We supply hospitals one at a time with transport robots built to order. Porters spend hours walking beds between wards, and our customers want a self-driving bed mover that takes hold of a bed at its foot end and brings it to its place.

1. Move a loaded bed of 450 kg in all, on level floors and slopes to 3%, at 4 km/h. Stop it on the level within 1.5 m.
2. Fit our customers' beds: ends 850 to 1,050 mm wide, with solid corners from 320 to 700 mm above the floor. Below the end board, the first 250 mm are open. Further in, the undercarriage leaves 60 mm of height. The bed's castors leave 720 mm between them.
3. Bed and mover share a lift: add no more than 350 mm to the bed's length and 40 mm to each side.
4. A porter must be able to drive it from a handle 950 to 1,150 mm above the floor. The handle withstands 250 N fore and aft, and the low flat tops withstand an 800 N step.
5. Five hours' work per charge, with a bed in tow half the time. Batteries change without tools.
6. With no power, one porter can free the bed and roll the mover away. Mass 130 kg at most.
7. It detects people all round, to ISO 3691-4. Whatever holds the bed must not press a hand with more than 150 N.
8. It is wiped down daily, gets splashed, and crosses 5 mm door sills.
9. We need 50 a year at a build cost of 18,000 euros. The maker is a sheet-metal and machine shop with one welder and no budget for moulds or press tools.

**Design reasoning**

**What the bed asks for**

The bed weighs 450 × 9.81 = 4,415 N. I allow 2% for its castors' drag, so a 3% slope takes 4,415 × 0.05 = 221 N. I design the grip for 273 N, which leaves some force for speeding up. The mover adds 5% of its own weight, about 60 N, so the tyres must give 281 N on the slope.

The second load case is tipping. The bed is held about 480 mm above the floor, so 273 N makes 131 Nm.

**Hold the bed, or lift it?**

| Choice | At the brief's limits | Verdict |
|---|---|---|
| Lift the foot end | About 2.2 kN more on the wheels, and a lift to raise it | Good traction, but too heavy and dear |
| Clamp from a short box | Centre of mass perhaps 100 mm behind the drive axle: 981 N × 0.1 m = 98 Nm against 131 | Tips toward the bed when towing |
| Clamp, with a low nose under the bed | A castor under the bed, 812 mm from the mast, carries the tipping load | Chosen |
| One steered drive wheel | 281 N at a friction of 0.5 needs 562 N on one tyre, and a steering motor | Cannot swing the bed by a couple |
| Four omnidirectional wheels | Four motors, and small rollers on sills | Costs more for a motion we don't need |
| Two driven wheels | 281 × 0.075 / 2 = 10.5 Nm each | Chosen |

The bed stays on its own castors. The nose tops out at 50 mm, under the 60 available. Only 313 mm of the machine stands outside the bed's end.

**Keeping the tyres down**

Two front castors, a nose castor and two drive wheels cannot all touch an uneven floor if the frame is rigid. Both drive wheels therefore sit on one sprung swing frame. With y measured from under the mast toward the bed, it is pivoted at y = 32 and its axle lies at y = 196. One frame for both wheels also keeps the machine from heeling.

Each spring gives 16.3 N/mm × 37 mm = 603 N, which with the frame's own weight puts about 380 N on a tyre. The foot of a 3% slope drops the wheel about 6 mm and costs 16.3 × (85/164)² × 6 = 26 N. The frame can drop 22 mm and rise 10.

The pivot is only 37 mm above the floor, because pushing unloads the tyres in proportion to that height. At a friction of 0.5 the pair still gives about 342 N.

**Ballast where it works**

Pushing tips the machine back over its front castors. I put 20, 8 and 28 mm steel weights under the tongue and make the nose arms solid 35 mm bar. The covers are aluminium, so that the mass can lie in the nose.

The first mass budget is 108 kg, but the pieces' volumes and listed weights come nearer 122 kg. With the centre of mass at y = 228, the heavier figure gives 1,197 N × 0.338 m − 698 N × 0.306 m = 191 Nm, against 131. At 108 kg it would be about 145 Nm. Braking leaves less to spare, so the first machine must be weighed and balanced.

**Wheel drive**

A 250 W motor gives 0.8 Nm × 18.75 × 0.85 = 12.7 Nm. It is rated at 12 Nm, against the 10.5 needed. At 160 rpm, a 150 mm wheel runs at 4.5 km/h.

The tyre overhangs two 6004 bearings 37 mm apart. The outer one carries 380 × 94 / 37 = 965 N. The bearings sit in a hub of their own, so the gearbox takes little of the wheel's weight. It does locate the axle and takes its side thrust.

To steer, the tyres give 190 N × 0.572 m = 109 Nm. Swinging the bed takes about 88 N × 1.1 m = 97 Nm, which is close enough to need a trial.

**One screw for two jaws**

Two actuators would need two motors and two bridges. One Tr16 × 4 screw with right and left threads moves both jaws and serves the price. The clamp force stays within the screw as tension, so its middle bearings carry little thrust.

The motor gives 0.72 Nm for each ampere above the 0.3 A it idles on. At 2.3 A that is 0.72 × 2.0 = 1.44 Nm, or 1.44 × 2π × 0.5 / 0.008 = 565 N on each jaw.

Each jaw is carried by a runner as long as the rail, 648 mm, sliding on acetal. The nuts float between pins, so they take thrust only.

The curved paddles enclose the bed's corners and tow by shape as well as by grip. Their hollows span 837 to 1,137 mm, and the opened pads leave about 1,090 mm for the bed to enter.

A hand must not meet 565 N. Each pad covers two film switches, 168 mm apart and in series. Until all four are pressed, the current stays at 0.52 A: 0.72 × 0.22 = 0.16 Nm, or about 130 N on a jaw that meets something alone. Fresh grease could lift the screw's efficiency from 0.5 to 0.6, which makes 0.16 × 2π × 0.6 / 0.004 = 151 N, and the rotor's momentum comes on top. The current limit and the closing speed must therefore come down.

**Seeing people**

Two laser scanners watch a level field at z = 166, one ahead and one under the bed. The front one looks through an open slot 20 mm high that runs round both corners of the housing, because corner posts would shade its 190° field. A 3D sensor in each side box watches the space beside the bed.

**Pieces for fifty a year**

| Pieces | Material | Process |
|---|---|---|
| Chassis, carriage, rail, jaws | S235, 4 to 10 mm | Laser, brake, weld, powder coat |
| Rockers, paddles | S355, 6 and 5 mm | Laser; paddles rolled |
| Covers, battery cases | 5052, 1.5 to 3 mm | Laser, brake |
| Mast, handle, bearers, nose arms | S235 tube and bar | Saw, drill, weld |
| Axles, pins | C45, free-cutting steel | Turn; axles also milled and ground |
| Hubs, bearing blocks | 6061 | Turn, mill |
| Guides | Acetal | Mill, saw |
| Console shell and back, caps | PA12 | Nylon powder printing |

Moulded covers would need tools that 50 machines cannot pay for. Bent covers ask for straight folds and relief cuts. The swing pivots' holes must line up, so they are reamed or tapped after welding.

We buy the gearmotors, wheels, castors, lead screw, batteries, scanners and controllers.

**Mast, power and cables**

Two 33.7 × 2 tubes carry the handle at 1,050 mm. A 250 N pull gives 125 N × 625 mm / 1,398 mm³ = 56 MPa where a tube leaves its spigot.

Towing on the level takes 112 N × 1.25 m/s / 0.78 = 179 W from the battery, and driving back empty about 38 W. With 50 W for the electronics, half-time towing averages 159 W. Two packs of 25 Ah hold 1,280 Wh; 80% of that lasts 6.4 hours. One pack would last 3.2.

The console's lead runs down inside the right mast tube. The drive cables hang in loops so the swing frame can move, and the pads' leads are spirals. A hose drains the charge socket.

**Building and servicing it**

1. Weld and coat the chassis, then bolt on the nose and castors.
2. Build the swing frame on the bench, lift it in from below, and set the springs with jack screws.
3. Add battery shelves, side sensors, carriage, mast, the finished rail and the console.
4. Fit the tested electronics plate, then the covers and batteries.

The housing stands aside on slack leads for service, and the electronics plate then comes out the same way. A battery lifts 35 mm off its hooks and comes out sideways.

**Check against the brief**

| Need | Verdict |
|---|---|
| 450 kg, 3%, 4 km/h | Met by calculation on a dry floor: 342 N against 281, and 4.5 km/h; at 122 kg the nose stays down when pushing, with 191 Nm against 131. At 108 kg it only just does: the slope's pull on the mover, at a guessed height of 0.3 m, adds 1,059 × 0.03 × 0.3 = 10 Nm, so 141 stand against 145 and more ballast may be needed. Missed on a wet slope until a trial proves the tread: a plain one gives about 210 N at a friction of 0.3. The tyres' softer, grooved tread must give 0.45 in the wet, or 0.45 × 690 = 310 N; 281 / 698 = 0.40 is the bare need |
| Stop in 1.5 m | To be tested. The tyres can give (342 + 112) / 572 = 0.8 m/s², but the drives are held to 0.7 to keep the nose down: 1.25² / (2 × 0.7) = 1.1 m from full speed plus reaction, for which 0.3 s is left. At 108 kg the nose would still lift, with 124 Nm against 132 |
| Bed sizes | Met: 850 to 1,050 mm; pads 397 to 629 mm above the floor, within 320 to 700; nose 50 mm high of the 60; base under 650 mm wide of the 720, reaching 185 mm in of the 250 |
| Added length and width | Met: 313 mm of the 350; 10 to about 30 mm a side of the 40, by the corner's shape |
| Handle height and strength | Met: 1,050 mm, within 950 to 1,150; 56 MPa, or about 150 MPa when pulled at one end, where S235 yields at 235 |
| 800 N step | To be tested; the tray under the side roof is estimated at 70 MPa, but a step on a battery's lid or on the housing's 2 mm top is not worked out, and must be before release |
| Five hours, tool-free change | Endurance to be tested: 6.4 hours calculated, but the brakes' and contactors' coils are left out. 1,024 / 5 − 159 = 46 W are free for them, where 20 Ah packs would leave only 819 / 5 − 159 = 5 W. Equally dense, the 25 Ah packs and their cases stand 182 × 0.25 = 46 mm taller. Change met: a case needs 35 mm of lift and has 44 under the jaw rail, and its grips sit 34 mm from its middle, which leaves 30 mm for a hand beside the rail; at 51.5 mm it would be 13 |
| Use without power | One knob frees both wheel brakes, another opens the jaws once the brake they still need is released; the effort against the gearboxes' drag is to be tested. Missed until that brake is worked out: a sure hold on the bed on a slope |
| 130 kg | To be weighed; 108 to 122 kg estimated |
| ISO 3691-4 | To be assessed; a docked bed shades the side fields above about 500 mm, so the assessment must show that the rest finds everyone, or sensors must be added |
| 150 N on a hand | Not shown: about 130 N calculated, but 151 N with fresh grease; to be tested once the lower current and speed are set |
| Wiping, splashes, 5 mm sills | To be tested; two tip rollers 4 mm above the floor help the nose over. Water can run down beside the battery cases, so their plugs are to be splashed too |
| 18,000 euros | Not costed; the parts list has yet to be priced. Towing instead of lifting, one jaw motor and bent covers serve it |

Braking a towed bed hard is the weakest case. The castors trail the other way. Nose arms that end at y = 690 would leave about 117 Nm against 131 plus the mover's own inertia, and the pads' grip would have to hold the rest. That is no safe hold, so the solid nose arms run on to y = 950, past roller screws sunk flush: 5 kg more, centred at y = 820, add 49 N × 0.874 m = 43 Nm. At 0.8 m/s² the mover's inertia eats up the gain: with its centre of mass guessed 0.3 m high, 122 × 0.8 × 0.3 = 29 Nm. The drives therefore brake at no more than 0.7 m/s², which takes (450 × 0.7 − 88) × 0.48 + 122 × 0.7 × 0.3 = 135 Nm of the 160. A power cut closes the spring brakes without that ramp, so their torque must be chosen to keep the nose down too. At 108 kg only about 124 Nm would stand against 132, so the weighed machine decides the arms' final length.

With no bed, a backward pull of about 140 N on the handle begins to lift the nose. The long arms must keep 250 N from tipping it right over: once the drive frame hangs on its stops, 292 + 43 = 335 Nm stand against 263, less what the tilt takes, so this needs a trial. The mover cannot hold a loaded bed on a steep ramp, so its inertial sensor stops it where a slope over 3% begins.

The jaw thread locks itself only at a friction above about 0.09. Freshly greased, it leans on the gearmotor's drag, which also needs a test. So that no bed comes loose on a slope, the hand shaft needs a spring brake that holds 1,130 N × 0.004 m / 2π = 0.72 Nm without power and that a porter can release.

This brake's place has still to be worked out: the shaft turns only 24 mm behind the column's front wall, and the brake's lead and its release must get out of the column too. The model that follows doesn't have it. The mover's release waits for this brake, for the tread's trial in the wet and for the other proofs that the table leaves open.

design.py (build123d, millimetres) builds the pieces and their assembly, and ends with product, the parts list, where each made piece names the folder of its shop programs. Its other words: bodies: what moves as one, the first standing still; joins: how the copies of a body hold; joints: a tree, each at 0 in the pose drawn; stops: copies that meet at the end of a range; couples: gears, screws, belts and cables; rolls: how it runs on the floor; springs: their two ends; cables: drawn only; order: each copy with the way it comes from, and how far; show: about six seconds of the product at work; along: threaded on before the wire is fixed; yearly: how many are made in a year; spec: the ratings, loads, sizes and flows of such a product; drives: what moves each axis; tools: tool points with their payload; unit: two parts of one bought reducer or screw. Part 1 of 4:

FILE: design.py
"""Hospital bed mover: differential drive, low nose, two clamp jaws on a rail, mast with joystick console."""
from functools import cache
from math import cos, radians, sin, tan

from build123d import *


SIDES = (-1, 1)  # left, right; +y is toward the bed
PX, NX, PY, NY, PZ, NZ = (1, 0, 0), (-1, 0, 0), (0, 1, 0), (0, -1, 0), (0, 0, 1), (0, 0, -1)
CLEAR = {3: 3.4, 4: 4.5, 5: 5.5, 6: 6.6, 8: 9, 10: 11}  # clearance holes, ISO 273 medium
PITCH = {3: 0.5, 4: 0.7, 5: 0.8, 6: 1, 8: 1.25, 10: 1.5, 12: 1.75}
SLEEVE_D, SLEEVE_HOLE, WELD_CHAMFER = 12, 12.2, 16  # welded through a hollow section where an M8 bolt would crush it
PRESS = 0.02  # N7 seats for the jaw screw's bearings
WELD_NUT = {8: (14, 6.5), 10: (17, 8)}  # DIN 928: across, high
SUNK = 2.24  # head of an ISO 10642 screw, in diameters

# Chassis
PLATE, WALL_T, COVER = 4, 5, 2
SKIRT_Z, DECK_Z = 20, 265
FRAME_X, BOX_X, FRONT_Y, REAR_Y = 193, 322, -72, 281
UNDER_Z, INNER_X = DECK_Z - PLATE, FRAME_X - PLATE
POST_T, POST_Y, WALL_Y = 4, FRONT_Y + COVER, REAR_Y - COVER
BULK_Y, PAN_LIP, PAN_X = 3, 30, 118  # the gearboxes swing down past the pan's edges
BAY_Y = BULK_Y + PLATE
PAN_SCREWS = [(s * 100, y) for s in SIDES for y in (BULK_Y + 21, WALL_Y - 21)]
BOX_FRONT_SCREWS = [(185, z) for z in (72, 132, 212)]
BOX_REAR_SCREWS = [(176, z) for z in (60, 220)]
BOX_NOTCH = (163, 177)
GROMMET_D, WINDOW_D = 22, 40  # cable ways
CABLE_WINDOWS = [(s * 118, 152) for s in SIDES]
PLUG_WAY = (10, 16)  # the bulkhead's corner is coped under the right mast tube, where the console's plug comes down: from the tube's axis, deep
BATTERY_WAY, SCANNER_WAY, COLUMN_WAY, BRAKE_WAY = (-24, 36), (170, 216), (90, 66), (-40, 66)
REAR_WAY, DRAIN_WAY, HOSE_D, HOSE_HOLE = (-76, 146), (144, -76), 6, 10
SHELF_WAYS = [(s * 163, -26) for s in SIDES]

# Housing
HOUSING_T, HOUSING_Y, HOUSING_X, HOUSING_Z = 2, -155, 146, 452
FACE_X, BEVEL = 123, 57
HOUSING_SCREW_Y, HOUSING_SCREW_Z = -90, (50, 206)
NOTCH_X, NOTCH_Y, SERVICE_T = 70, -143, 3
PANEL_STUDS = [(s * 79, y) for s in SIDES for y in (-136, -45, -12)]  # the front pair backs the stop button
STOP_AT, SOCKET_AT, SWITCH_AT, GAUGE_AT, ANTENNA_AT, BLANK_AT = (50, -122), (106, -104), (-106, -68), (-106, -102), (0, -38), (110, -15)
STOP_D, BUTTON_D, SOCKET_D, BLANK_D, FITTING = 22, 19, 48, 9, (22, 17)
DRAIN_AT, DRAIN_D = (0, -17.5), 3.5  # in the floor of the charge socket's cup
# The front scanner looks out through one open slot round both corners, with no pane or post in its field
FIELD, FIELD_ROOM, SCAN_H = 190, 8, 60  # degrees, room beside each edge of the field, scan plane above the scanner's foot
SLOT_H, SLOT_END = 20, 13  # clear height, and from the housing's screws along the bevel
LINER_SPAN, LINER_PLAY = (30, 157), 0.5  # the slot's back walls: from the scanner's axis, and short of the other liner
SLOT_CUT = SLOT_H + 2 * HOUSING_T  # a liner lies on each edge
LINER_NOTCH = (5, 26)  # open to the back, so that the housing slides on round the scanner's head: from the front face, corner radius

# Drive and suspension: both wheels on one sprung swing frame, which also keeps the robot from heeling
AXLE_Y, WHEEL_D, WHEEL_W, TRACK = 196, 150, 50, 572
AXLE_Z, PIVOT_Y, PIVOT_Z = WHEEL_D / 2, 32, 37  # pivoted low, so that pushing and braking take little load off the tyres
SWING = (-7.5, 3.5)  # 22 down and 10 up at the axle; the foot of a 3% slope takes 6.5
GEAR_X, GEAR_L, MOTOR_UP, MOTOR_L, BRAKE_L, ENCODER_L = 176, 52, 75, 70, 30, 16
ROCKER_T, HUB_L, HUB_D, HUB_FLANGE, HUB_FLANGE_T, HUB_PCD = 6, 60, 52, 80, 8, 66
CROSS_W, CROSS_H, CROSS_WALL, CROSS_Y, CROSS_Z = 40, 20, 3, 117, 54
AXLE_D, AXLE_L, KEY_W, KEY_L, KEY_DEPTH, KEY_AT = 20, 186, 6, 36, 3.5, (28, 162)  # DIN 6885 A keys
WHEEL_BEARING, SPACER_D, SPACER_L, SEAL_D, SEAL_L, SPIGOT_L = (20, 42, 12), 25, 26, 35, 6, 9
# Two 6004 are pressed by their inner rings onto k6 seats, and the end screws clamp them against the axle's collar. The gearbox's output locates the axle;
# the outer rings slide in the hub's H7 bore, clear of its shoulder and of the gearbox's spigot, so that no press or screw works through the balls
JOURNAL_D, SHANK_D, COLLAR_L, HUB_BORE, END_FLOAT = AXLE_D + 0.01, AXLE_D - 0.03, 25, WHEEL_BEARING[1] + 0.02, 1
OUTPUT_L = SPIGOT_L + END_FLOAT
COLLAR_Z = GEAR_L + OUTPUT_L + WHEEL_BEARING[2]
HUB_HOLES = [(HUB_PCD / 2 * cos(radians(a)), HUB_PCD / 2 * sin(radians(a))) for a in (45, 135, 225, 315)]
PIN_D, PIN_L, PIN_THREAD, PIN_TIP, PIVOT_LUG_T = 16, 50, 12, 18, 10  # shoulder screw ISO 7379
LUG_X = FRAME_X + 1 - PIN_L
BOSS_X, BOSS_L, BOSS_D, BOSS_NECK, BUSH_D = 151, 36, 30, 26, 18
# The springs go in loose, and a jack screw through the deck sets each to 605 N: 380 N on a tyre
SPRING_X, SPRING_D, SPRING_WIRE, SPRING_FREE, JACK_L = 140, 50, 6, 147, 90
SEAT_T, SEAT_SPIGOT, SEAT_POCKET = 4, 14, (10.25, 7)
SEAT_Z = (CROSS_Z + CROSS_H / 2, DECK_Z - JACK_L + SEAT_POCKET[1])
SPRING_L = SEAT_Z[1] - SEAT_Z[0] - 2 * SEAT_T
BUMP_AT, BUMP_D, BUMP_L = (140, 160), 18, 14
BUMP_ENDS = [Vector(PIVOT_Y, PIVOT_Z) + Vector(BUMP_AT[0] - PIVOT_Y, BUMP_AT[1] - PIVOT_Z).rotate(Axis.Z, a) for a in SWING]
BRAKE_X, RELEASE_R = GEAR_X - GEAR_L - MOTOR_L - BRAKE_L / 2, 50
CASTOR_X, CASTOR_Y, CASTOR_H, CASTOR_D, CASTOR_TRAIL, SHELF_T = 70, -82, 100, 75, 28, 6
CASTOR_HOLES = [(a * 27, b * 27) for a in SIDES for b in SIDES]

# Nose
NOSE_Z, TONGUE_X, TONGUE_Z, TONGUE_T, TONGUE_Y = 15, 80, 47, 4, (300, 1006, 1042)
ARM, ARM_R, ARM_Y, ARM_CAP_L, FLANGE_T = 35, 4, 950, 90, 12
SHIM_T, CAP_SPIGOT, ROLLER_PLAY = 1.5, (20, 15), 0.25  # shims are picked to the gap that bends, welds and coats leave
ARM_X, ARM_Z = TONGUE_X + SHIM_T + ARM / 2, NOSE_Z + ARM / 2
NOSE_BOLTS = [(s * 135, z) for s in SIDES for z in (44, 110)]
TONGUE_BOLT_Y, TONGUE_BOLT_Z = (340, 530), 27.5
ROLLER_Y, ROLLER_Z, ROLLER_D, ROLLER_GAP = (922, 1018), 23, 38, (912, 945)
TURNTABLE_Y, TURNTABLE_D, TURNTABLE_TRAIL, TWIN_D = 812, 100, 22, 32
TURNTABLE_HOLES = [(a * 41, b * 41) for a in SIDES for b in SIDES]
# Traction weights under the tongue and the long arms bring the centre of mass to y = 228, past the drive axle. They leave 170 N on the nose castor,
# and hold it down with 191 Nm while the robot pushes a bed, which takes 131
WEIGHT_X, WEIGHT_Y, WEIGHT_T, PACKER_X, PACKER_Y, PACKER_T, TIP_Y, TIP_W = 74, (545, 899), 20, 71, 743, 8, 970, 50
WEIGHT_STUD_X, STUD_D, WEIGHT_STUD_L, WEIGHT_POCKET = 45, 6, 30, (20, 11)
WEIGHT_STUDS, TIP_STUDS = [(s * WEIGHT_STUD_X, y) for y in (580, 718) for s in SIDES], [(s * WEIGHT_STUD_X, TIP_Y) for s in SIDES]

# Battery, about its plug
BATTERY_X, BATTERY_Y, BATTERY_Z, BATTERY_SHELF_T = 256, 23, 54, 3
SHELF_LIP, SHELF_TAB, SHELF_SCREWS = 30, 22, [(s * 73, -14) for s in SIDES]  # the shelf is bolted on after the pivots are drilled in line
CASE_T, CASE_X, CASE_Y, CASE_H, LID_T, LID_Y = 1.5, (-59, BOX_X - BATTERY_X), 91, 255, 3, 95
LID_SCREW_Y, LID_SCREW_Z, SIGHT_AT = 60, 238, (40, 0)
LID_PLAY = 0.4  # beside each of the lid's flanges, for the coats and the bends
GRIP_X, GRIP_Y, GRIP_SPAN, GRIP_H, GRIP_D = 7, 34, 88, 36, 11  # leaves 30 for a hand beside the jaw rail
PACK, PACK_SCREW_Z, PLUG, PLUG_SCREW_Y = (114, 146, 228), (40, 160), (20, 40), 30
# It hangs behind two hooks and stands on two pins; lifted by 30 to 44, it comes out sideways under the jaw rail
GUIDE_PIN_Y, GUIDE_PIN_D, HOOK_T, HOOK_Z, HOOK_H, HOOK_SLOT = 80, 12, 4, 148, 30, (102, 9)
GRIP_HOLES = [(GRIP_X + a * GRIP_SPAN / 2, b * GRIP_Y) for a in SIDES for b in SIDES]

# Carriage and mast
BEARER_W, BEARER_H, BEARER_WALL, BEARER_X, BEARER_Y = 35, 18, 3, 174.5, (-44, 282)
BOLT_X, BOLT_Y, TAIL_BOLT_Y = 167, (-32, 45, 110), 232
CARRIAGE_T, CARRIAGE_X, CARRIAGE_Y, RIB_Y = 8, 192, (-76, 20, 140), 130
CARRIAGE_Z = DECK_Z + BEARER_H + CARRIAGE_T
COLUMN_T, COLUMN_X, COLUMN_Y, COLUMN_Z, CAP_H = 4, 132, 36, 456, 15
CAP_SCREWS = [(s * 100, COLUMN_Z - 6) for s in SIDES]
MAST_X, MAST_D, MAST_WALL, MAST_Z, HANDLE_Z, HANDLE_L = 178, 33.7, 2, 345, 1050, 600
COPE = 8  # the mast tube ends this far under the handle's axis
STUB_D, STUB_SPIGOT, STUB_BORE, STUB_IN, MAST_SCREW_UP = 32, 29.85, 16, 80, (20, 60)
MAST_BORE, MAST_BORE_L = 30, STUB_IN + 2  # the tube's foot is sized with a core drill
ROD_D, ROD_DROP, LUG_T = 14, 70, 6
ROD_L = 2 * MAST_X - MAST_D + 8
RELEASE_AT = (BRAKE_WAY[1], 345)  # the knob that frees both brakes, on the column's left side
RELEASE_D, RELEASE_L, RELEASE_SWITCH = 16, 40, (30, 24, 22)  # its contact block bars driving while it is out

# Rail and jaws, with z about the screw
RAIL_Z, RAIL_L, RAIL_T, WEB_Y, CHANNEL_Z, CHANNEL_Y = 430, 648, 4, 100, 62, 124
RAIL_BOLTS = [(a * 149, b * 30) for a in SIDES for b in SIDES]
GUIDE_Y, GUIDE_Z, KEEPER_T, KEEPER_Y = (93, 131), (45, 72), 10, 109
GUIDE_PLAY, KEY_PLAY, HOOK_PLAY = 0.2, 0.3, 0.7  # the hook's play takes up the runner's bends and coat
GUIDE_SCREWS = [(x, 116) for x in (-290, -100, 100, 290)]
SLIDE_KEY, SLIDE_KEY_Y, SLIDE_KEY_SCREWS = (620, 8, 5), 102, (-290, -97, 97, 290)
RUNNER_Y, RUNNER_TOP = 141, GUIDE_Z[1] + GUIDE_PLAY + RAIL_T
JAW_X, JAW_Z, JAW_SCREWS = (54, 410), 42, [(x, 60) for x in range(80, 301, 55)]
JAW_SHUT, JAW_OPEN = -28, 122  # grips 840 to 1140 wide, and leaves a finger 26 at the rail's ends
SCREW_Y, SCREW_D, SCREW_LEAD, SCREW_BEARING = 122, 16, 4, (17, 30, 7)  # Tr16x4
NUT_L, NUT_SPIGOT, TUBE_D, TUBE_WALL, TUBE_END = 36, 10, 28, 1.5, 308
DRIVE_PIN_D, DRIVE_PIN_L, DRIVE_PIN_Z, NUT_FLOAT = 10, 26, 17, 1.5  # the nut floats between two pins and takes thrust only
LIP_Y, LIP_Z, LIP_PLAY = 108.5, -25, 0.3  # the jaw plate's lip runs in a guide of its own, opposite the runner
LIP_SCREWS = [(x, -20.5) for x in (242, 261, 280)]
SCREW_END = JAW_X[0] + NUT_L + NUT_SPIGOT + JAW_OPEN
BLOCK_X, BLOCK_W, BLOCK_Z, BLOCK_SCREW_Z, BUFFER_T, GUARD_Y = 12, 11, 33, 26, 3, 147
BLOCK_SCREW_X = BLOCK_X + BLOCK_W / 2
BELT_SPAN, BELT_X, PULLEY_D, CROSS_PIN_X, SET_SCREW_X = 57.5, -5, 30.7, 6, -16.5  # HTD 5M, 20 teeth, 215 long
JAW_MOTOR_X, JAW_MOTOR_Y, JAW_MOTOR_L, BRACKET_T = -32, SCREW_Y - BELT_SPAN, 94, 3
BELT_SET, TENSION_Z = (-1.5, 5), 26  # the motor slides in to take the belt and out to tension it
HAND_SHAFT_D, HAND_SHAFT_X, COUPLING_X, KNOB_X, KNOB_PIN_X, HAND_BUSH_D = 8, (17, 166), 3, 142, 149, 10  # opens the jaws without power
JAW_MOTOR_HOLES = [(17.5 * cos(radians(a)), 17.5 * sin(radians(a))) for a in (45, 135, 225, 315)]
LIMITS = [(32, -30), (112, -30)]  # jaws shut, and jaws past mid-stroke, from where the encoder counts to the stop
LIMIT_D, LIMIT_TAIL, LIMIT_PROUD = 8, 18, 1  # M8x1; set proud of the web, its face is 1.5 from the jaw plate's lip
PAD_WAY = (48, 30)  # the spiral lead of a pad's switch
END_BLOCK, END_SCREW_X, END_SCREW_Z, PADDLE_SCREW_Z = (32, 30, 66), -6, 27.5, 18
END_X, END_Y = JAW_X[1] - END_BLOCK[0] / 2, RUNNER_Y - END_BLOCK[1] / 2
PADDLE_X, PADDLE_Y, PADDLE_Z, PADDLE_H, PADDLE_R, PADDLE_T, PADDLE_ARC, PADDLE_CORNER = 411, 190, 391, 244, 40, 5, 136, 6
PAD_T, PAD_ARC, PAD_MARGIN, PAD_CORNER, PADDLE_TOE, EAR_T = 4, 128, 6, 3, 12, 8
PAD_TURN, FILM_T = 7, 0.5  # the pad stands out past the paddle's tip
# A film switch lies under each end of the pad, the two in series and 168 apart: a bed's edge presses both, a hand cannot
FILM_H, FILM_ARC = 30, PAD_ARC - 8
FILM_Z = (PAD_MARGIN + 2, PADDLE_H - PAD_MARGIN - 2 - FILM_H)
PAD_R = PADDLE_R - FILM_T - PAD_T

# Console, about the handle's axis
CONSOLE_X, CONSOLE_WALL, CONSOLE_Y, SHELF_Z, RIDGE_Z = 70, 3, (-140, 38), (7, 36), 60
SLOPE = ((-10, SHELF_Z[1]), (13, RIDGE_Z))
BUTTON_X, LAMP_X, CONSOLE_STOP_X = (-54, -25, 18), -4, 50
PANEL_Y, PANEL_SIZE, PANEL_T = -75, (130, 116), 3
PANEL_SCREWS = [(a * 58, PANEL_Y + b * 49) for a in SIDES for b in SIDES]
STICK_Y, STICK_PIVOT, STICK_SWING, STICK_SCREW_X = -41, 6, 15, 21
HOOP_X, HOOP_Y, HOOP_H, HOOP_D, HOOP_R = 60, 25, 39, 10, 15
ROOF_Y, ROOF_T, CLAMP_SCREW_X = 19, 8, 24  # the thick roof carries the hoop
BACK_SCREWS = [(s * x, z) for x, z in ((45, -27), (35, RIDGE_Z - ROOF_T / 2)) for s in SIDES]
ROD_SCREWS = [(s * CLAMP_SCREW_X, -ROD_DROP) for s in SIDES]

# Electrics
BOARD_T, BOARD_AT, BOARD_SIZE, BOARD_LIFT, MOUNT_T, STANDOFF_D = 1.6, (70, 262), (110, 90), 12, 6, 4.2
BOARD_HOLES = [(a * 50, b * 40) for a in SIDES for b in SIDES]
BOARD_PLUGS = {"supply": (-36, 34), "bus": (-14, 36), "gauge": (4, 36), "safety": (26, 36), "console": (46, 4),
               "motor": (34, -34), "encoder": (32, -22), "open": (16, -36), "shut": (0, -36), "strip": (-16, -36), "horn": (-32, -36),
               "left pad": (47, -18), "right pad": (47, -28)}
MOUNT_SCREWS = [(s * 136, z) for s in SIDES for z in (192, 248)]
COMPUTER_AT, COMPUTER, HORN_AT, CONSOLE_PLUG_AT = (-62, 262), (106, 100, 48), (-70, -128), (170, 200)
CONTROLLER_AT, CONTROLLER = (0, 175), (130, 110, 32)
POWER_Z, FOOT_SPAN, FOOT_T = 152, 56, 5
POWER = {"packs": (-74, 36, 34), "fuse": (-39, 28, 22), "first": (-2, 40, 50), "second": (41, 40, 50), "minus": (78, 28, 16)}  # x, width, height
RESISTOR_AT = (POWER["second"][0], 200)
DIN_Z, DIN_L, DIN_SCREW_X, MODULE_H, MODULE_D = 372, 270, 126, 84, 70  # EN 60715, 35 x 7.5
MODULES = {"charge": (-122, 18), "breaker": (-94, 36), "fuses": (-57, 36), "converter": (-22, 32), "switch": (9, 28), "wireless": (38, 28), "safety": (81, 56)}
# Two laser scanners make the level field, one ahead and one under the bed
SCANNER_Y, SCANNER_Z, SCANNER_SCREW, REAR_SCANNER_Y = -122, CASTOR_H + SHELF_T, 20, 313
SCAN_Z = SCANNER_Z + SCAN_H
FOOT_SCREWS = [(s * 15, SCANNER_Z - 22) for s in SIDES]
# A 3D sensor lies flush in each side box and watches the half space beside it, with the upright curtain at x = 565 as its field
CURTAIN_AT, CURTAIN, CURTAIN_FACE, CURTAIN_SCREW = (200, 226), (76, 56, 30), (56, 36, 8), 28
TRAY_X, TRAY_Y, TRAY_Z, TRAY_RIB = BOX_X - CURTAIN[2] - FRAME_X, 77, DECK_Z - COVER, 45  # its bracket is a tray that carries the box's roof
BRACKET_SCREWS = [(s * y, -13) for s in SIDES for y in (46, 62)]


# ---------------------------------------------------------------- sketches and features

def on_x(x):
    """Sketch in y and z, facing +x."""
    return Plane.YZ.offset(x)


def on_y(y):
    """Sketch in x and z, facing -y."""
    return Plane.XZ.offset(-y)


def on_z(z):
    return Plane.XY.offset(z)


def outline(plane, corners):
    """A polygon; a third number rounds that corner."""
    with BuildSketch(plane) as shape:
        with BuildLine():
            Polyline(*[c[:2] for c in corners], close=True)
        make_face()
        for c in corners:
            if len(c) > 2:
                fillet(shape.vertices().sort_by_distance((*c[:2], 0))[0], c[2])
    return Sketch([f if f.normal_at().dot(plane.z_dir) > 0 else -f for f in shape.sketch.faces()])


def oblong(plane, u0, u1, v0, v1, r=0):
    return outline(plane, [(u, v, r) if r else (u, v) for u, v in ((u0, v0), (u1, v0), (u1, v1), (u0, v1))])


def folded(plane, line, t, radius=None):
    """Section of a sheet t thick along its middle line, bent at an inside radius of t unless one is given."""
    radius = radius or t
    points = [Vector(*p) for p in line]
    normals = [Vector(a.Y - b.Y, b.X - a.X).normalized() for a, b in zip(points, points[1:])]
    edges = {1: [], -1: []}
    for point, before, after in zip(points, normals[:1] + normals, normals + normals[-1:]):
        turn, mitre = before.cross(after).Z, (before + after) / (1 + before.dot(after))
        for side, edge in edges.items():
            corner = point + mitre * side * t / 2
            edge.append((corner.X, corner.Y, radius if turn * side > 0 else radius + t) if abs(turn) > 1e-6 else (corner.X, corner.Y))
    return outline(plane, edges[1] + edges[-1][::-1])


def slots(plane, spots, length, width, angle=0):
    with BuildSketch(plane) as shape:
        with Locations(*spots):
            SlotOverall(length, width, rotation=angle)
    return shape.sketch


def ring_sector(z, inner, outer, arc):
    with BuildSketch(on_z(z)) as shape:
        Circle(outer)
        Circle(inner, mode=Mode.SUBTRACT)
        Polygon((0, 0), *[(3 * outer * cos(radians(a)), 3 * outer * sin(radians(a))) for a in (-arc / 2, 0, arc / 2)], align=None, mode=Mode.INTERSECT)
    return shape.sketch


def block(x0, x1, y0, y1, z0, z1, mode=Mode.ADD):
    with Locations(((x0 + x1) / 2, (y0 + y1) / 2, (z0 + z1) / 2)):
        Box(abs(x1 - x0), abs(y1 - y0), abs(z1 - z0), mode=mode)


def bosses(plane, spots, d, height):
    """Round bosses that stand on the plane."""
    with Locations(*[plane.location * Pos(*s) for s in spots]):
        Cylinder(d / 2, height, align=(Align.CENTER, Align.CENTER, Align.MIN))


def holes(plane, spots, d, depth, sunk=0):
    """Holes from the plane into the piece behind it; sunk is the diameter of a 90 degree countersink."""
    with Locations(*[plane.location * Pos(*s) for s in spots]):
        Cylinder(d / 2, depth, align=(Align.CENTER, Align.CENTER, Align.MAX), mode=Mode.SUBTRACT)
        if sunk:
            Cone(d / 2, sunk / 2, (sunk - d) / 2, align=(Align.CENTER, Align.CENTER, Align.MAX), mode=Mode.SUBTRACT)


def turned(profile):
    """A body of revolution about z, from (radius, z) corners."""
    revolve(outline(Plane.XZ, profile), Axis.Z)


def bevel_x(y, inset=0):
    """Where the housing's bevel lies at y, inset from its outer face."""
    return FACE_X + (y - HOUSING_Y) / tan(radians(BEVEL)) - inset / sin(radians(BEVEL))


def bevel_y(x, inset=0):
    return HOUSING_Y + (x - FACE_X + inset / sin(radians(BEVEL))) * tan(radians(BEVEL))


def both_sides(right):
    return right + [(-c[0], *c[1:]) for c in right[::-1]]


def bevel_plane(side):
    """On the housing's bevel at its screws: height along the plane's first axis."""
    return Plane((side * bevel_x(HOUSING_SCREW_Y), HOUSING_SCREW_Y, 0), PZ, (side * sin(radians(BEVEL)), -cos(radians(BEVEL)), 0))


def field_edge(along):
    """Across the right edge of the front scanner's field, so far from its axis: the first axis points out of the field, the second up."""
    return Plane(Pos(0, SCANNER_Y) * Rot(0, 0, FIELD / 2 - 90) * on_x(along).location)


def ear_holes(unit):
    return [(a * (unit[0] / 2 + 6), b * (unit[1] / 2 - 12)) for a in SIDES for b in SIDES]


def about(centre, spots):
    return [(centre[0] + u, centre[1] + v) for u, v in spots]


FEET = [(0, s * FOOT_SPAN / 2) for s in SIDES]
CENTRE = [(0, 0)]
POWER_SCREWS = [p for x, _, _ in POWER.values() for p in about((x, POWER_Z), FEET)]
CONTROLLER_SCREWS = about(CONTROLLER_AT, ear_holes(CONTROLLER))
COMPUTER_SCREWS = about(COMPUTER_AT, ear_holes(COMPUTER))
HORN_SCREWS, RESISTOR_SCREWS = (about(at, [(v, u) for u, v in FEET]) for at in (HORN_AT, RESISTOR_AT))
DECK_BOLTS = [(s * BOLT_X, y) for s in SIDES for y in (*BOLT_Y, TAIL_BOLT_Y)]
JACKS = [(s * SPRING_X, CROSS_Y) for s in SIDES]
SLOPE_WAY = Vector(0, SLOPE[0][1] - SLOPE[1][1], SLOPE[1][0] - SLOPE[0][0]).normalized()
SLOPE_PLANE = Plane((0, (SLOPE[0][0] + SLOPE[1][0]) / 2, (SLOPE[0][1] + SLOPE[1][1]) / 2), PX, SLOPE_WAY)


# ---------------------------------------------------------------- chassis, about the floor under the mast

def make_deck():
    leg = HOUSING_X + 1
    with BuildPart() as deck:
        extrude(outline(on_z(UNDER_Z), both_sides([(leg, BULK_Y), (leg, bevel_y(leg, 2.5) + 3), (bevel_x(bevel_y(leg, 2.5) + 3, 2.5), bevel_y(leg, 2.5) + 3),
                                                   (bevel_x(POST_Y, 2.5), POST_Y), (FRAME_X, POST_Y), (FRAME_X, WALL_Y)])), PLATE)
        holes(on_z(DECK_Z), DECK_BOLTS, CLEAR[8], PLATE)
        holes(on_z(DECK_Z), JACKS, CLEAR[10], PLATE)
        holes(on_z(DECK_Z), [(MAST_X, 0), COLUMN_WAY, BRAKE_WAY], GROMMET_D, PLATE)  # all under the carriage, out of the way of spills
    return deck.part


def make_side_plate():
    face, arch, (low, high) = on_x(PLATE / 2), HUB_FLANGE / 2 + 7, BUMP_ENDS
    with BuildPart() as plate:
        extrude(oblong(on_x(-PLATE / 2), POST_Y + POST_T, WALL_Y, SKIRT_Z, UNDER_Z), PLATE)
        extrude(slots(face, [(AXLE_Y, SKIRT_Z)], 2 * (AXLE_Z + 10 + arch - SKIRT_Z), 2 * arch, 90), -PLATE, mode=Mode.SUBTRACT)
        holes(face, [(PIVOT_Y, PIVOT_Z)], PIN_D, PLATE)
        holes(face, [tuple((low + high) / 2)[:2]], round(BUMP_D + (high - low).length, 1), PLATE)
        holes(face, [BATTERY_WAY, SCANNER_WAY], GROMMET_D, PLATE)
        holes(face, about((CURTAIN_AT[0], TRAY_Z), BRACKET_SCREWS), 5, PLATE)
        holes(face, about((BATTERY_Y, BATTERY_Z), SHELF_SCREWS), 6, PLATE)
        extrude(oblong(face, 26, 86, 86, 226, 15), -PLATE, mode=Mode.SUBTRACT)  # saves weight
    return plate.part


def make_bulkhead():
    y, z, face = BULK_Y + PLATE / 2, SKIRT_Z + PLATE / 2, on_y(BULK_Y)
    w, h = CONTROLLER[0] / 2 + 16, CONTROLLER[1] / 2 + 4
    x, low = MAST_X - PLUG_WAY[0], UNDER_Z - PLUG_WAY[1]
    with BuildPart() as wall:
        extrude(folded(on_x(0), [(y, UNDER_Z), (y, z), (BULK_Y + PAN_LIP, z)], PLATE), PAN_X, both=True)
        for side in SIDES:
            block(side * PAN_X, side * INNER_X, BULK_Y, BAY_Y, SKIRT_Z, UNDER_Z)
            block(side * PAN_X, side * (PAN_X + PLATE), BULK_Y, BAY_Y, SKIRT_Z, SKIRT_Z + 3 * PLATE, Mode.SUBTRACT)  # bend relief
        extrude(oblong(face, -w, w, CONTROLLER_AT[1] - h, CONTROLLER_AT[1] + h, 6), -PLATE, mode=Mode.SUBTRACT)  # the drive controller comes out to the front
        extrude(outline(face, [(x, UNDER_Z), (x, low, 6), (INNER_X, low), (INNER_X, UNDER_Z)]), -PLATE, mode=Mode.SUBTRACT)
        holes(face, CABLE_WINDOWS, WINDOW_D, PLATE)
        holes(face, MOUNT_SCREWS, 5, PLATE)
        holes(on_z(SKIRT_Z + PLATE), [p for p in PAN_SCREWS if p[1] < AXLE_Y], 5, PLATE)
    return wall.part


def make_rear_wall():
    t = WALL_T
    y, z = WALL_Y - t / 2, SKIRT_Z + t / 2
    with BuildPart() as wall:
        extrude(folded(on_x(0), [(y, UNDER_Z), (y, z), (WALL_Y - PAN_LIP, z)], t), INNER_X, both=True)
        holes(on_y(WALL_Y - t), NOSE_BOLTS, CLEAR[8], t)
        holes(on_y(WALL_Y - t), both_sides(BOX_REAR_SCREWS) + FOOT_SCREWS, 5, t)
        holes(on_y(WALL_Y - t), [REAR_WAY], GROMMET_D, t)
        holes(on_z(SKIRT_Z + t), [p for p in PAN_SCREWS if p[1] > AXLE_Y], 5, t)
    return wall.part


def make_right_post():
    y, inset, tip = POST_Y + POST_T / 2, HOUSING_T + POST_T / 2, HOUSING_SCREW_Y - 4  # it ends behind the scanner's slot
    with BuildPart() as post:
        extrude(folded(on_z(SKIRT_Z), [(FRAME_X, y), (bevel_x(y, inset), y), (bevel_x(tip, inset), tip)], POST_T), UNDER_Z - SKIRT_Z)
        holes(on_y(POST_Y), BOX_FRONT_SCREWS, 4, POST_T)
        holes(bevel_plane(1), [(z, 0) for z in HOUSING_SCREW_Z], 4, HOUSING_T + POST_T)
    return post.part


def make_left_post():
    return mirror(make_right_post(), Plane.YZ)


def make_castor_shelf():
    back, tip, top = POST_Y + POST_T + 12, HOUSING_Y + 5, on_z(CASTOR_H + SHELF_T)
    with BuildPart() as shelf:
        extrude(outline(on_z(CASTOR_H), both_sides([(INNER_X, BULK_Y), (INNER_X, back), (bevel_x(back, 14), back), (bevel_x(tip, 14), tip, 10)])), SHELF_T)
        holes(top, [p for s in SIDES for p in about((s * CASTOR_X, CASTOR_Y), CASTOR_HOLES)], 8, SHELF_T)
        holes(top, [(0, SCANNER_Y + s * SCANNER_SCREW) for s in SIDES], CLEAR[5], SHELF_T)
        holes(top, HORN_SCREWS, 4, SHELF_T)
        holes(top, SHELF_WAYS, GROMMET_D, SHELF_T)
        holes(top, [DRAIN_WAY], HOSE_HOLE, SHELF_T)
        extrude(slots(top, [(x, -48) for x in (-20, 0, 20)], 64, 10, 90), -SHELF_T, mode=Mode.SUBTRACT)  # let air and the horn's sound through
    return shelf.part


def make_pivot_lug():
    t = PIVOT_LUG_T
    with BuildPart() as lug:
        extrude(oblong(on_x(-t / 2), BAY_Y - PIVOT_Y, 0, -14, 14), t)
        bosses(on_x(-t / 2), CENTRE, 28, t)
        holes(on_x(t / 2), CENTRE, PIN_THREAD, t)
    return lug.part


def make_battery_shelf():
    """Hangs on two tabs, and its lips bear on the side plate beside them."""
    t, lip, half = BATTERY_SHELF_T, CASE_Y - BATTERY_SHELF_T / 2, BATTERY_X - FRAME_X
    root = 3 * t - half
    with BuildPart() as shelf:
        extrude(folded(on_x(root), both_sides([(lip, -SHELF_LIP), (lip, -t / 2)]), t), half - root)
        for side, (y, _) in zip(SIDES, SHELF_SCREWS):
            extrude(folded(on_y(y), [(root, -t / 2), (t / 2 - half, -t / 2), (t / 2 - half, -SHELF_LIP)], t), SHELF_TAB / 2, both=True)
            block(-half, root, side * (CASE_Y - t), side * CASE_Y, -SHELF_LIP, -3 * t)
        holes(on_x(t - half), SHELF_SCREWS, CLEAR[6], t)
        extrude(oblong(on_z(0), -PLUG[0] / 2 - 0.3, PLUG[0] / 2 + 0.3, -PLUG[1] / 2 - 0.3, PLUG[1] / 2 + 0.3, 1), -t, mode=Mode.SUBTRACT)
        holes(on_z(0), [(0, s * PLUG_SCREW_Y) for s in SIDES], 3, t)
        holes(on_z(0), [(0, s * GUIDE_PIN_Y) for s in SIDES], CLEAR[4], t)
    return shelf.part


def make_battery_hook():
    throat = CASE_X[0] + CASE_T + 0.7 + BATTERY_X - FRAME_X
    with BuildPart() as hook:
        extrude(outline(on_y(0), [(0, -32), (16, -12, 6), (16, HOOK_H, 1.5), (throat + 5.5, HOOK_H, 1.5), (throat, 10), (throat, 0, 1), (0, 0)]), HOOK_T / 2, both=True)
    return hook.part


def make_floor_pan():
    with BuildPart() as pan:
        extrude(oblong(on_z(SKIRT_Z), -PAN_X, PAN_X, BULK_Y, WALL_Y, 5), -COVER)
        holes(on_z(SKIRT_Z), PAN_SCREWS, CLEAR[5], COVER)
    return pan.part


# ---------------------------------------------------------------- covers

def make_right_side_box():
    x, t, bend = BOX_X - COVER / 2, COVER, 2 * COVER
    bay = roof = BATTERY_Y + CASE_Y + 3
    (y, z), (w, h, r) = CURTAIN_AT, (v + 1 for v in CURTAIN_FACE)
    with BuildPart() as box:
        extrude(folded(on_z(SKIRT_Z), [(179, FRONT_Y + t / 2), (x, FRONT_Y + t / 2), (x, REAR_Y - t / 2), (166, REAR_Y - t / 2)], t), DECK_Z - SKIRT_Z)
        block(BOX_X - bend - 1, BOX_X, FRONT_Y, bay, BATTERY_Z - 1, DECK_Z, Mode.SUBTRACT)  # the battery's outer wall shows here
        block(BOX_X - bend - 2, BOX_X, bay, REAR_Y, DECK_Z - bend - 2, DECK_Z, Mode.SUBTRACT)
        extrude(folded(on_y(roof), [(x, DECK_Z - 10), (x, DECK_Z - t / 2), (FRAME_X + 0.5, DECK_Z - t / 2)], t), roof - (REAR_Y - bend - 2))
        block(FRAME_X + 0.5, BOX_X - bend - 2, roof, WALL_Y - 0.4, DECK_Z - t, DECK_Z)
        block(BOX_X - bend - 2, BOX_X, *BOX_NOTCH, DECK_Z - bend - 1, DECK_Z, Mode.SUBTRACT)
        extrude(oblong(on_x(BOX_X), y - w / 2, y + w / 2, z - h / 2, z + h / 2, r - 0.5), -t, mode=Mode.SUBTRACT)  # for the curtain sensor's face
        holes(on_y(FRONT_Y), BOX_FRONT_SCREWS, CLEAR[5], t)
        holes(on_y(WALL_Y), BOX_REAR_SCREWS, CLEAR[5], t)
    return box.part


def make_left_side_box():
    return mirror(make_right_side_box(), Plane.YZ)


def make_housing():
    t, half = HOUSING_T, HOUSING_T / 2
    front, wing = HOUSING_Y + half, HOUSING_X - half
    corner, shoulder = (bevel_x(front, half), front), (wing, bevel_y(wing, half))
    slot = [SCAN_Z + s * SLOT_CUT / 2 for s in SIDES]

    def front_to(y):
        return both_sides([(bevel_x(y, half), y), corner])

    with BuildPart() as housing:
        extrude(folded(on_z(SKIRT_Z), front_to(FRONT_Y - 1), t), DECK_Z - SKIRT_Z)
        extrude(folded(on_z(DECK_Z), front_to(shoulder[1] - 3), t), 2)  # bend relief
        extrude(folded(on_z(DECK_Z + 2), both_sides([(wing, BULK_Y), shoulder, corner]), t), HOUSING_Z - DECK_Z - 2)
        holes(on_z(HOUSING_Z), both_sides([corner]), 6, 4)
        holes(on_z(HOUSING_Z), both_sides([shoulder]), 4, 2)
        block(-HOUSING_X, HOUSING_X, HOUSING_Y, SCANNER_Y, *slot, Mode.SUBTRACT)
        for side in SIDES:
            extrude(oblong(bevel_plane(side), *slot, side * SLOT_END, side * (HOUSING_SCREW_Y - HOUSING_Y), half), -t, mode=Mode.SUBTRACT)
            holes(bevel_plane(side), [(z, 0) for z in HOUSING_SCREW_Z], CLEAR[5], t)
    return housing.part


def make_slot_liner():
    """Floor and right back wall of the scanner's slot, with z about the scan plane; turned over, it is the roof and the left wall.
    The pair stiffens the slot's edges and shuts it off from the electrics."""
    t, (near, far), (bridge, r) = HOUSING_T, LINER_SPAN, LINER_NOTCH
    floor, wall = -SLOT_H / 2 - t / 2, FIELD_ROOM + t / 2

    def half(side, back):
        tip, outer, inner = (field_edge(along).from_local_coords((u, 0)) for along, u in ((far, -far), (far, back), (near, back)))
        corners = [(tip.X, tip.Y), (outer.X, outer.Y), (inner.X, inner.Y), (inner.X, HOUSING_Y + bridge, r)]
        return [(side * x, *rest) for x, *rest in corners[::side]]

    with BuildPart() as liner:
        extrude(outline(on_z(floor), half(1, FIELD_ROOM - t) + half(-1, FIELD_ROOM + t)), t / 2, both=True)
        extrude(folded(field_edge(near), [(0, floor), (wall, floor), (wall, SLOT_H / 2 - LINER_PLAY)], t), far - near)
        extrude(outline(on_z(0), both_sides([(FACE_X, HOUSING_Y, 2 * t), (bevel_x(FRONT_Y), FRONT_Y)])), SLOT_H, both=True, mode=Mode.INTERSECT)  # flush with the housing
    return liner.part


def make_housing_top():
    top = on_z(HOUSING_Z + COVER)
    with BuildPart() as lid:
        extrude(outline(on_z(HOUSING_Z), both_sides([(NOTCH_X, NOTCH_Y, 2), (NOTCH_X, BULK_Y, 2), (HOUSING_X, BULK_Y, 2), (HOUSING_X, bevel_y(HOUSING_X), 3), (FACE_X, HOUSING_Y, 3)])), COVER)
        holes(top, [SOCKET_AT], SOCKET_D + 0.4, COVER)
        holes(top, PANEL_STUDS, 4, COVER)
        holes(top, [BLANK_AT], BLANK_D, COVER)
        for x, y in (SWITCH_AT, GAUGE_AT):
            extrude(oblong(top, x - FITTING[0] / 2, x + FITTING[0] / 2, y - FITTING[1] / 2, y + FITTING[1] / 2), -COVER, mode=Mode.SUBTRACT)
    return lid.part


def make_service_panel():  # bedded in sealant
    top = on_z(HOUSING_Z)
    with BuildPart() as panel:
        extrude(outline(top, both_sides([(87, BULK_Y, 2), (87, -54, 2), (NOTCH_X + 5, -66), (NOTCH_X + 5, -120), (87, -128, 2), (87, NOTCH_Y - 6, 2)])), -SERVICE_T)
        holes(top, PANEL_STUDS, CLEAR[4], SERVICE_T)
        holes(top, [STOP_AT], STOP_D + 0.3, SERVICE_T)  # IEC 60947-5-1, 22.3
        holes(top, [ANTENNA_AT], 7, SERVICE_T)
    return panel.part


def make_scanner_bracket():
    """A tray, about the middle of its upper inner edge: the roof lies on it, and its ribs bear on the side plate. A step of 800 N gives 70 MPa."""
    t, gap, rib = BRACKET_T, 3 * BRACKET_T, TRAY_Y - BRACKET_T / 2
    (w, h, _), z = CURTAIN, CURTAIN_AT[1] - TRAY_Z
    with BuildPart() as bracket:
        extrude(folded(on_x(gap), both_sides([(rib, -TRAY_RIB), (rib, -t / 2)]), t), TRAY_X - 2 * gap)
        for side in SIDES:
            block(0, gap, side * (TRAY_Y - t), side * TRAY_Y, -TRAY_RIB, -gap)
        extrude(folded(on_y(0), [(gap, -t / 2), (t / 2, -t / 2), (t / 2, -28)], t), TRAY_Y - 7, both=True)
        extrude(folded(on_y(0), [(TRAY_X - gap, -t / 2), (TRAY_X - t / 2, -t / 2), (TRAY_X - t / 2, z - h / 2 + 10)], t), w / 2, both=True)
        holes(on_x(t), BRACKET_SCREWS, CLEAR[5], t)
        holes(on_x(TRAY_X), [(s * CURTAIN_SCREW, z) for s in SIDES], CLEAR[4], t)
        holes(on_x(TRAY_X), [(0, z)], 18, t)  # the sensor's plug
    return bracket.part


def make_scanner_foot():
    t = BRACKET_T
    y, z = WALL_Y + t / 2, SCANNER_Z - t / 2
    with BuildPart() as foot:
        extrude(folded(on_x(0), [(y, FOOT_SCREWS[0][1] - 12), (y, z), (REAR_SCANNER_Y + SCANNER_SCREW + 9, z)], t), 26, both=True)
        holes(on_y(WALL_Y), FOOT_SCREWS, CLEAR[5], t)
        holes(on_z(SCANNER_Z), [(0, REAR_SCANNER_Y + s * SCANNER_SCREW) for s in SIDES], CLEAR[5], t)
    return foot.part


def make_electronics_plate():  # also the housing's back, and the drive controller's heat sink
    face, edge = on_y(BULK_Y - MOUNT_T), HOUSING_X - HOUSING_T - 0.5
    waist, step = CABLE_WINDOWS[1][0] - WINDOW_D / 2 - 4, CABLE_WINDOWS[1][1] + WINDOW_D / 2 + 6  # the harness stays in the bulkhead
    with BuildPart() as plate:
        extrude(outline(face, both_sides([(waist, CASTOR_H + SHELF_T + 5, 3), (waist, step, 6), (edge, step, 3), (edge, HOUSING_Z - SERVICE_T - 0.5, 3)])), -MOUNT_T)
        holes(face, MOUNT_SCREWS, CLEAR[5], MOUNT_T)
        holes(face, about(BOARD_AT, BOARD_HOLES), STANDOFF_D, MOUNT_T)
        holes(face, POWER_SCREWS + RESISTOR_SCREWS + CONTROLLER_SCREWS + COMPUTER_SCREWS + [(s * DIN_SCREW_X, DIN_Z) for s in SIDES], 4, MOUNT_T)
    return plate.part


def make_control_board():
    with BuildPart() as board:
        extrude(oblong(on_z(0), -BOARD_SIZE[0] / 2, BOARD_SIZE[0] / 2, -BOARD_SIZE[1] / 2, BOARD_SIZE[1] / 2), BOARD_T)
        holes(on_z(BOARD_T), BOARD_HOLES, 3.2, BOARD_T)
    return board.part


# ---------------------------------------------------------------- nose

def make_nose_flange():
    with BuildPart() as flange:
        extrude(outline(on_y(WALL_Y), both_sides([(150, NOSE_Z, 6), (150, 125, 6), (105, 125, 6), (70, 40, 12)])), -FLANGE_T)  # open for the rear scanner
        holes(on_y(WALL_Y), NOSE_BOLTS, CLEAR[8], FLANGE_T)
    return flange.part


def make_nose_arm():  # solid bar: its weight keeps the nose down against the wheel springs
    start, a = WALL_Y + FLANGE_T, ARM / 2
    r, floor = CAP_SPIGOT[0] / 2, ARM_Y - CAP_SPIGOT[1] - 1
    with BuildPart() as arm:
        extrude(oblong(on_y(start), -a, a, -a, a, ARM_R), start - ARM_Y)
        holes(on_x(a), [(y, TONGUE_BOLT_Z - ARM_Z) for y in TONGUE_BOLT_Y], CLEAR[8], ARM)
        revolve(outline(on_z(0), [(0, ARM_Y), (r, ARM_Y), (r, floor), (0, floor - 0.6 * r)]), Axis.Y, mode=Mode.SUBTRACT)
    return arm.part

def make_arm_cap():
    a, (d, length) = ARM / 2, CAP_SPIGOT
    with BuildPart() as cap:
        extrude(oblong(on_x(0), 0, ARM_CAP_L - a, -a, a), a, both=True)
        bosses(on_x(-a), [(ARM_CAP_L - a, 0)], ARM, ARM)
        fillet([e for f in cap.faces().filter_by(Axis.X) for e in f.edges() if e.center().Y > 1], ARM_R)
        bosses(on_y(0), CENTRE, d - 0.4, length)  # glued into the bar
        chamfer(cap.faces().sort_by(Axis.Y)[0].edges(), 1)
        extrude(oblong(on_y(4), 4 - a, a - 4, 4 - a, a - 4, 3), 24 - ARM_CAP_L, mode=Mode.SUBTRACT)
        holes(on_y(-length), CENTRE, d - 6, length + 4)
    return cap.part


def make_tongue():
    x, z, t = TONGUE_X - TONGUE_T / 2, TONGUE_Z - TONGUE_T / 2, TONGUE_T
    (root, _, tip), (end, bridge) = TONGUE_Y, ROLLER_GAP
    top, notch = TONGUE_Z - t, TONGUE_Z - 2 * t - 1
    with BuildPart() as tongue:
        extrude(folded(on_y(root), [(-x, NOSE_Z), (-x, z), (x, z), (x, NOSE_Z)], t), root - end)
        for side in SIDES:
            extrude(outline(on_x(side * x), [(end, NOSE_Z), (tip, NOSE_Z, 13), (tip, top, 13), (bridge, top), (bridge, notch), (end, notch)]), t / 2, both=True)
        holes(on_z(TONGUE_Z), [(0, TURNTABLE_Y)], TURNTABLE_D + 1, t)
        holes(on_z(TONGUE_Z), about((0, TURNTABLE_Y), TURNTABLE_HOLES), 4, t)
        holes(on_z(TONGUE_Z), WEIGHT_STUDS, STUD_D, t)  # flush clinch studs
        holes(on_x(TONGUE_X), [(y, TONGUE_BOLT_Z) for y in TONGUE_BOLT_Y], CLEAR[8], 2 * TONGUE_X)
        for side in SIDES:  # sunk flush, as the arms run past
            holes(Plane((side * TONGUE_X, 0, 0), PY, (side, 0, 0)), [(y, side * ROLLER_Z) for y in ROLLER_Y], CLEAR[5], TONGUE_T, sunk=5 * SUNK)
    return tongue.part


def make_nose_bridge():
    half = TONGUE_X - TONGUE_T / 2  # leaves a corner for the weld
    with BuildPart() as bridge:
        extrude(oblong(on_z(TONGUE_Z), -half, half, ROLLER_GAP[1], TONGUE_Y[1], 2), -TONGUE_T)
        holes(on_z(TONGUE_Z), TIP_STUDS, STUD_D, TONGUE_T)  # flush clinch studs
    return bridge.part


def weight_holes(studs):
    """For the studs, with pockets for their nuts in the underside."""
    holes(on_z(TONGUE_Z), studs, CLEAR[STUD_D], TONGUE_Z - NOSE_Z)
    holes(on_z(NOSE_Z + WEIGHT_POCKET[1]), studs, *WEIGHT_POCKET)


def make_nose_weight():
    with BuildPart() as weight:
        extrude(oblong(on_z(NOSE_Z), -WEIGHT_X, WEIGHT_X, *WEIGHT_Y, 5), WEIGHT_T)
        holes(on_z(NOSE_Z + WEIGHT_T), [(0, TURNTABLE_Y)], TURNTABLE_D + 4, WEIGHT_T)  # the nose castor swivels in it
        weight_holes(WEIGHT_STUDS)
    return weight.part


def make_weight_packer():  # keeps the weight under the turntable's plate
    with BuildPart() as packer:
        extrude(oblong(on_z(NOSE_Z + WEIGHT_T), -PACKER_X, PACKER_X, WEIGHT_Y[0], PACKER_Y, 5), PACKER_T)
        holes(on_z(NOSE_Z + WEIGHT_T + PACKER_T), WEIGHT_STUDS, STUD_D + 2, PACKER_T)
    return packer.part


def make_tip_weight():
    with BuildPart() as weight:
        block(-WEIGHT_X, WEIGHT_X, TIP_Y - TIP_W / 2, TIP_Y + TIP_W / 2, NOSE_Z, TONGUE_Z - TONGUE_T)
        weight_holes(TIP_STUDS)
    return weight.part


# ---------------------------------------------------------------- drive module

def make_rocker():
    """About its pivot."""
    t, back, face = ROCKER_T, on_x(-ROCKER_T / 2), on_x(ROCKER_T / 2)
    axle, (y, z) = (AXLE_Y - PIVOT_Y, AXLE_Z - PIVOT_Z), (BUMP_AT[0] - PIVOT_Y, BUMP_AT[1] - PIVOT_Z)
    heel, eye = BOSS_NECK / 2 + t, (HUB_FLANGE + t) / 2
    with BuildPart() as rocker:
        extrude(outline(back, [(0, -heel), (axle[0], axle[1] - eye), (axle[0] + 0.7 * eye, axle[1] + 0.7 * eye), (y - 14, z + 26, 14), (y - 28, 46, 30), (-5, heel - 1)]), t)
        bosses(back, CENTRE, 2 * heel, t)
        bosses(back, [axle], 2 * eye, t)
        holes(face, CENTRE, BOSS_NECK + 0.3, t)
        holes(face, [axle], WHEEL_BEARING[1] + 0.4, t)
        holes(face, about(axle, HUB_HOLES), CLEAR[6], t)
        holes(face, [(y, z)], 6, t)
    return rocker.part


def make_cross_member():
    w, h, t = CROSS_W / 2, CROSS_H / 2, CROSS_WALL
    with BuildPart() as member:
        extrude(oblong(on_x(0), -w, w, -h, h, t + 1), GEAR_X, both=True)
        extrude(oblong(on_x(0), t - w, w - t, t - h, h - t, 1), GEAR_X, both=True, mode=Mode.SUBTRACT)
        holes(on_z(h), [(x, 0) for x, _ in JACKS], 6, t)  # a screw's head locates each spring seat
    return member.part


BOSS_PROFILE = [(BOSS_D / 2 - 0.5, 0), (BOSS_D / 2, 0.5), (BOSS_D / 2, GEAR_X - BOSS_X), (BOSS_NECK / 2, GEAR_X - BOSS_X), (BOSS_NECK / 2, BOSS_L - 0.5), (BOSS_NECK / 2 - 0.5, BOSS_L)]


def make_rocker_boss():
    with BuildPart() as boss:
        turned([(BUSH_D / 2, 0), *BOSS_PROFILE, (BUSH_D / 2, BOSS_L)])
    return boss.part


HUB_SHOULDER = OUTPUT_L - ROCKER_T + 2 * WHEEL_BEARING[2] + COLLAR_L + END_FLOAT
SEAL_LEAD = [(SEAL_D / 2 + 0.5, HUB_L), (SEAL_D / 2, HUB_L - 1)]


def make_hub():
    seat = HUB_BORE / 2  # for two 6004 and the gearbox's spigot
    with BuildPart() as hub:
        turned([(seat + 0.5, 0), (HUB_FLANGE / 2, 0), (HUB_FLANGE / 2, HUB_FLANGE_T), (HUB_D / 2, HUB_FLANGE_T), (HUB_D / 2, HUB_L - 1), (HUB_D / 2 - 1, HUB_L),
                *SEAL_LEAD, (SEAL_D / 2, HUB_SHOULDER), (seat, HUB_SHOULDER), (seat, 0.5)])
        holes(on_z(HUB_FLANGE_T), HUB_HOLES, CLEAR[6], HUB_FLANGE_T)
    return hub.part


END_TAP = 24


def axle_end(length, stock=0):
    """From an end to the collar, as (radius, distance from that end): lead-in, shank, ramp and journal."""
    r, journal, seat = SHANK_D / 2, JOURNAL_D / 2 + stock, length - WHEEL_BEARING[2] + 0.5
    return [(r - 0.8, 0), (r, 0.8), (r, seat - 0.5), (journal, seat), (journal, length), (SPACER_D / 2, length)]


def make_axle():
    inner, outer = axle_end(COLLAR_Z), [(r, AXLE_L - z) for r, z in axle_end(AXLE_L - COLLAR_Z - COLLAR_L)]
    with BuildPart() as axle:
        turned([(0, END_TAP), (4, END_TAP), (4, 0), *inner, *outer[::-1], (4, AXLE_L), (4, AXLE_L - END_TAP), (0, AXLE_L - END_TAP)])
        extrude(slots(on_x(AXLE_D / 2 - KEY_DEPTH), [(0, z) for z in KEY_AT], KEY_L, KEY_W, 90), KEY_DEPTH, mode=Mode.SUBTRACT)
    return axle.part


SPACER_BORE, SPACER_LEAD = AXLE_D + 0.1, [(SPACER_D / 2, SPACER_L - 1.5), (SPACER_D / 2 - 0.5, SPACER_L)]  # the lead-in opens the seal's lip


def make_bearing_spacer():
    with BuildPart() as spacer:
        turned([(SPACER_BORE / 2, 0), (SPACER_D / 2, 0), *SPACER_LEAD, (SPACER_BORE / 2, SPACER_L)])
    return spacer.part


SEAT_R, SEAT_H = SPRING_D / 2 - SPRING_WIRE - 0.5, SEAT_T + SEAT_SPIGOT
SEAT_PROFILE = [(SPRING_D / 2, 0), (SPRING_D / 2, SEAT_T), (SEAT_R, SEAT_T), (SEAT_R, SEAT_H - 2), (SEAT_R - 2, SEAT_H)]


def make_spring_seat():
    r, depth = SEAT_POCKET[0] / 2, SEAT_POCKET[1]
    with BuildPart() as seat:
        turned([(0, depth), (r, depth), (r, 1.5), (r + 1.5, 0), *SEAT_PROFILE, (0, SEAT_H)])
    return seat.part


def make_spring():
    return ring(SPRING_D - 2 * SPRING_WIRE, SPRING_D, SPRING_L)


# ---------------------------------------------------------------- battery

def make_case_wall():
    t, (inner, outer) = CASE_T, CASE_X
    with BuildPart() as wall:
        extrude(folded(on_z(0), [(inner, t / 2 - CASE_Y), (outer - t / 2, t / 2 - CASE_Y), (outer - t / 2, CASE_Y - t / 2), (inner, CASE_Y - t / 2)], t), CASE_H - LID_T)
        holes(on_x(outer), [(s * LID_SCREW_Y, LID_SCREW_Z) for s in SIDES], CLEAR[3], t)
    return wall.part


def make_case_back():
    t, (inner, outer), half = CASE_T, CASE_X, CASE_Y - CASE_T
    with BuildPart() as back:
        extrude(folded(on_y(0), [(inner + t / 2, CASE_H - LID_T), (inner + t / 2, t / 2), (0, t / 2)], t), half, both=True)
        extrude(outline(on_z(0), [(0, -half), (outer - t, -half, 2), (outer - t, half, 2), (0, half)]), t)
        extrude(oblong(on_z(0), -PLUG[0] / 2 - 2, PLUG[0] / 2 + 2, -PLUG[1] / 2 - 2, PLUG[1] / 2 + 2, 2), t, mode=Mode.SUBTRACT)
        holes(on_z(t), [(0, s * GUIDE_PIN_Y) for s in SIDES], GUIDE_PIN_D + 0.6, t)
        extrude(slots(on_x(inner), [(s * GUIDE_PIN_Y, HOOK_Z + 3 - HOOK_SLOT[0] / 2) for s in SIDES], *HOOK_SLOT, 90), t, mode=Mode.SUBTRACT)
        holes(on_z(t), [(0, s * PLUG_SCREW_Y) for s in SIDES], 6, t)  # clears the plug's screws
        holes(on_x(inner + t), [(s * LID_SCREW_Y, LID_SCREW_Z) for s in SIDES], CLEAR[3], t)
        holes(on_x(inner + t), [(0, z) for z in PACK_SCREW_Z], CLEAR[5], t)
    return back.part


def make_case_lid():
    t, z = LID_T, CASE_H - LID_T / 2
    a, b = CASE_X[0] + CASE_T + LID_PLAY + t / 2, CASE_X[1] - CASE_T - LID_PLAY - t / 2
    with BuildPart() as lid:
        extrude(folded(on_y(0), [(a, LID_SCREW_Z - 7), (a, z), (b, z), (b, LID_SCREW_Z - 7)], t), CASE_Y - 2 * CASE_T - 0.5, both=True)
        block(a + 2 * t, b - 2 * t, -LID_Y, LID_Y, CASE_H - t, CASE_H)
        holes(on_z(CASE_H), GRIP_HOLES, CLEAR[5], t)
        holes(on_x(CASE_X[1]), [(s * LID_SCREW_Y, LID_SCREW_Z) for s in SIDES], 3, CASE_X[1] - CASE_X[0])
        holes(on_z(CASE_H), [SIGHT_AT], BLANK_D, t)  # sight glass over the pack's charge lamp
    return lid.part


def make_lid_plate():
    with BuildPart() as plate:
        extrude(oblong(on_z(0), CASE_X[0] + 6, CASE_X[1] - 1, -GRIP_Y - 24, GRIP_Y + 24, 5), LID_T)
        holes(on_z(LID_T), GRIP_HOLES, CLEAR[5], LID_T)
        holes(on_z(LID_T), [SIGHT_AT], BLANK_D, LID_T)
    return plate.part


GUIDE_PIN_PROFILE, PIN_TAP = [(GUIDE_PIN_D / 2, 0), (GUIDE_PIN_D / 2, 12), (1, 26)], {4: 11, 5: 17}  # it finds its hole from 5 aside, before the plug mates


def tapped_pin(profile, d):
    with BuildPart() as pin:
        turned([(0, PIN_TAP[d]), (d / 2, PIN_TAP[d]), (d / 2, 0), *profile, (0, profile[-1][1])])
    return pin.part


def make_guide_pin():
    return tapped_pin(GUIDE_PIN_PROFILE, 4)
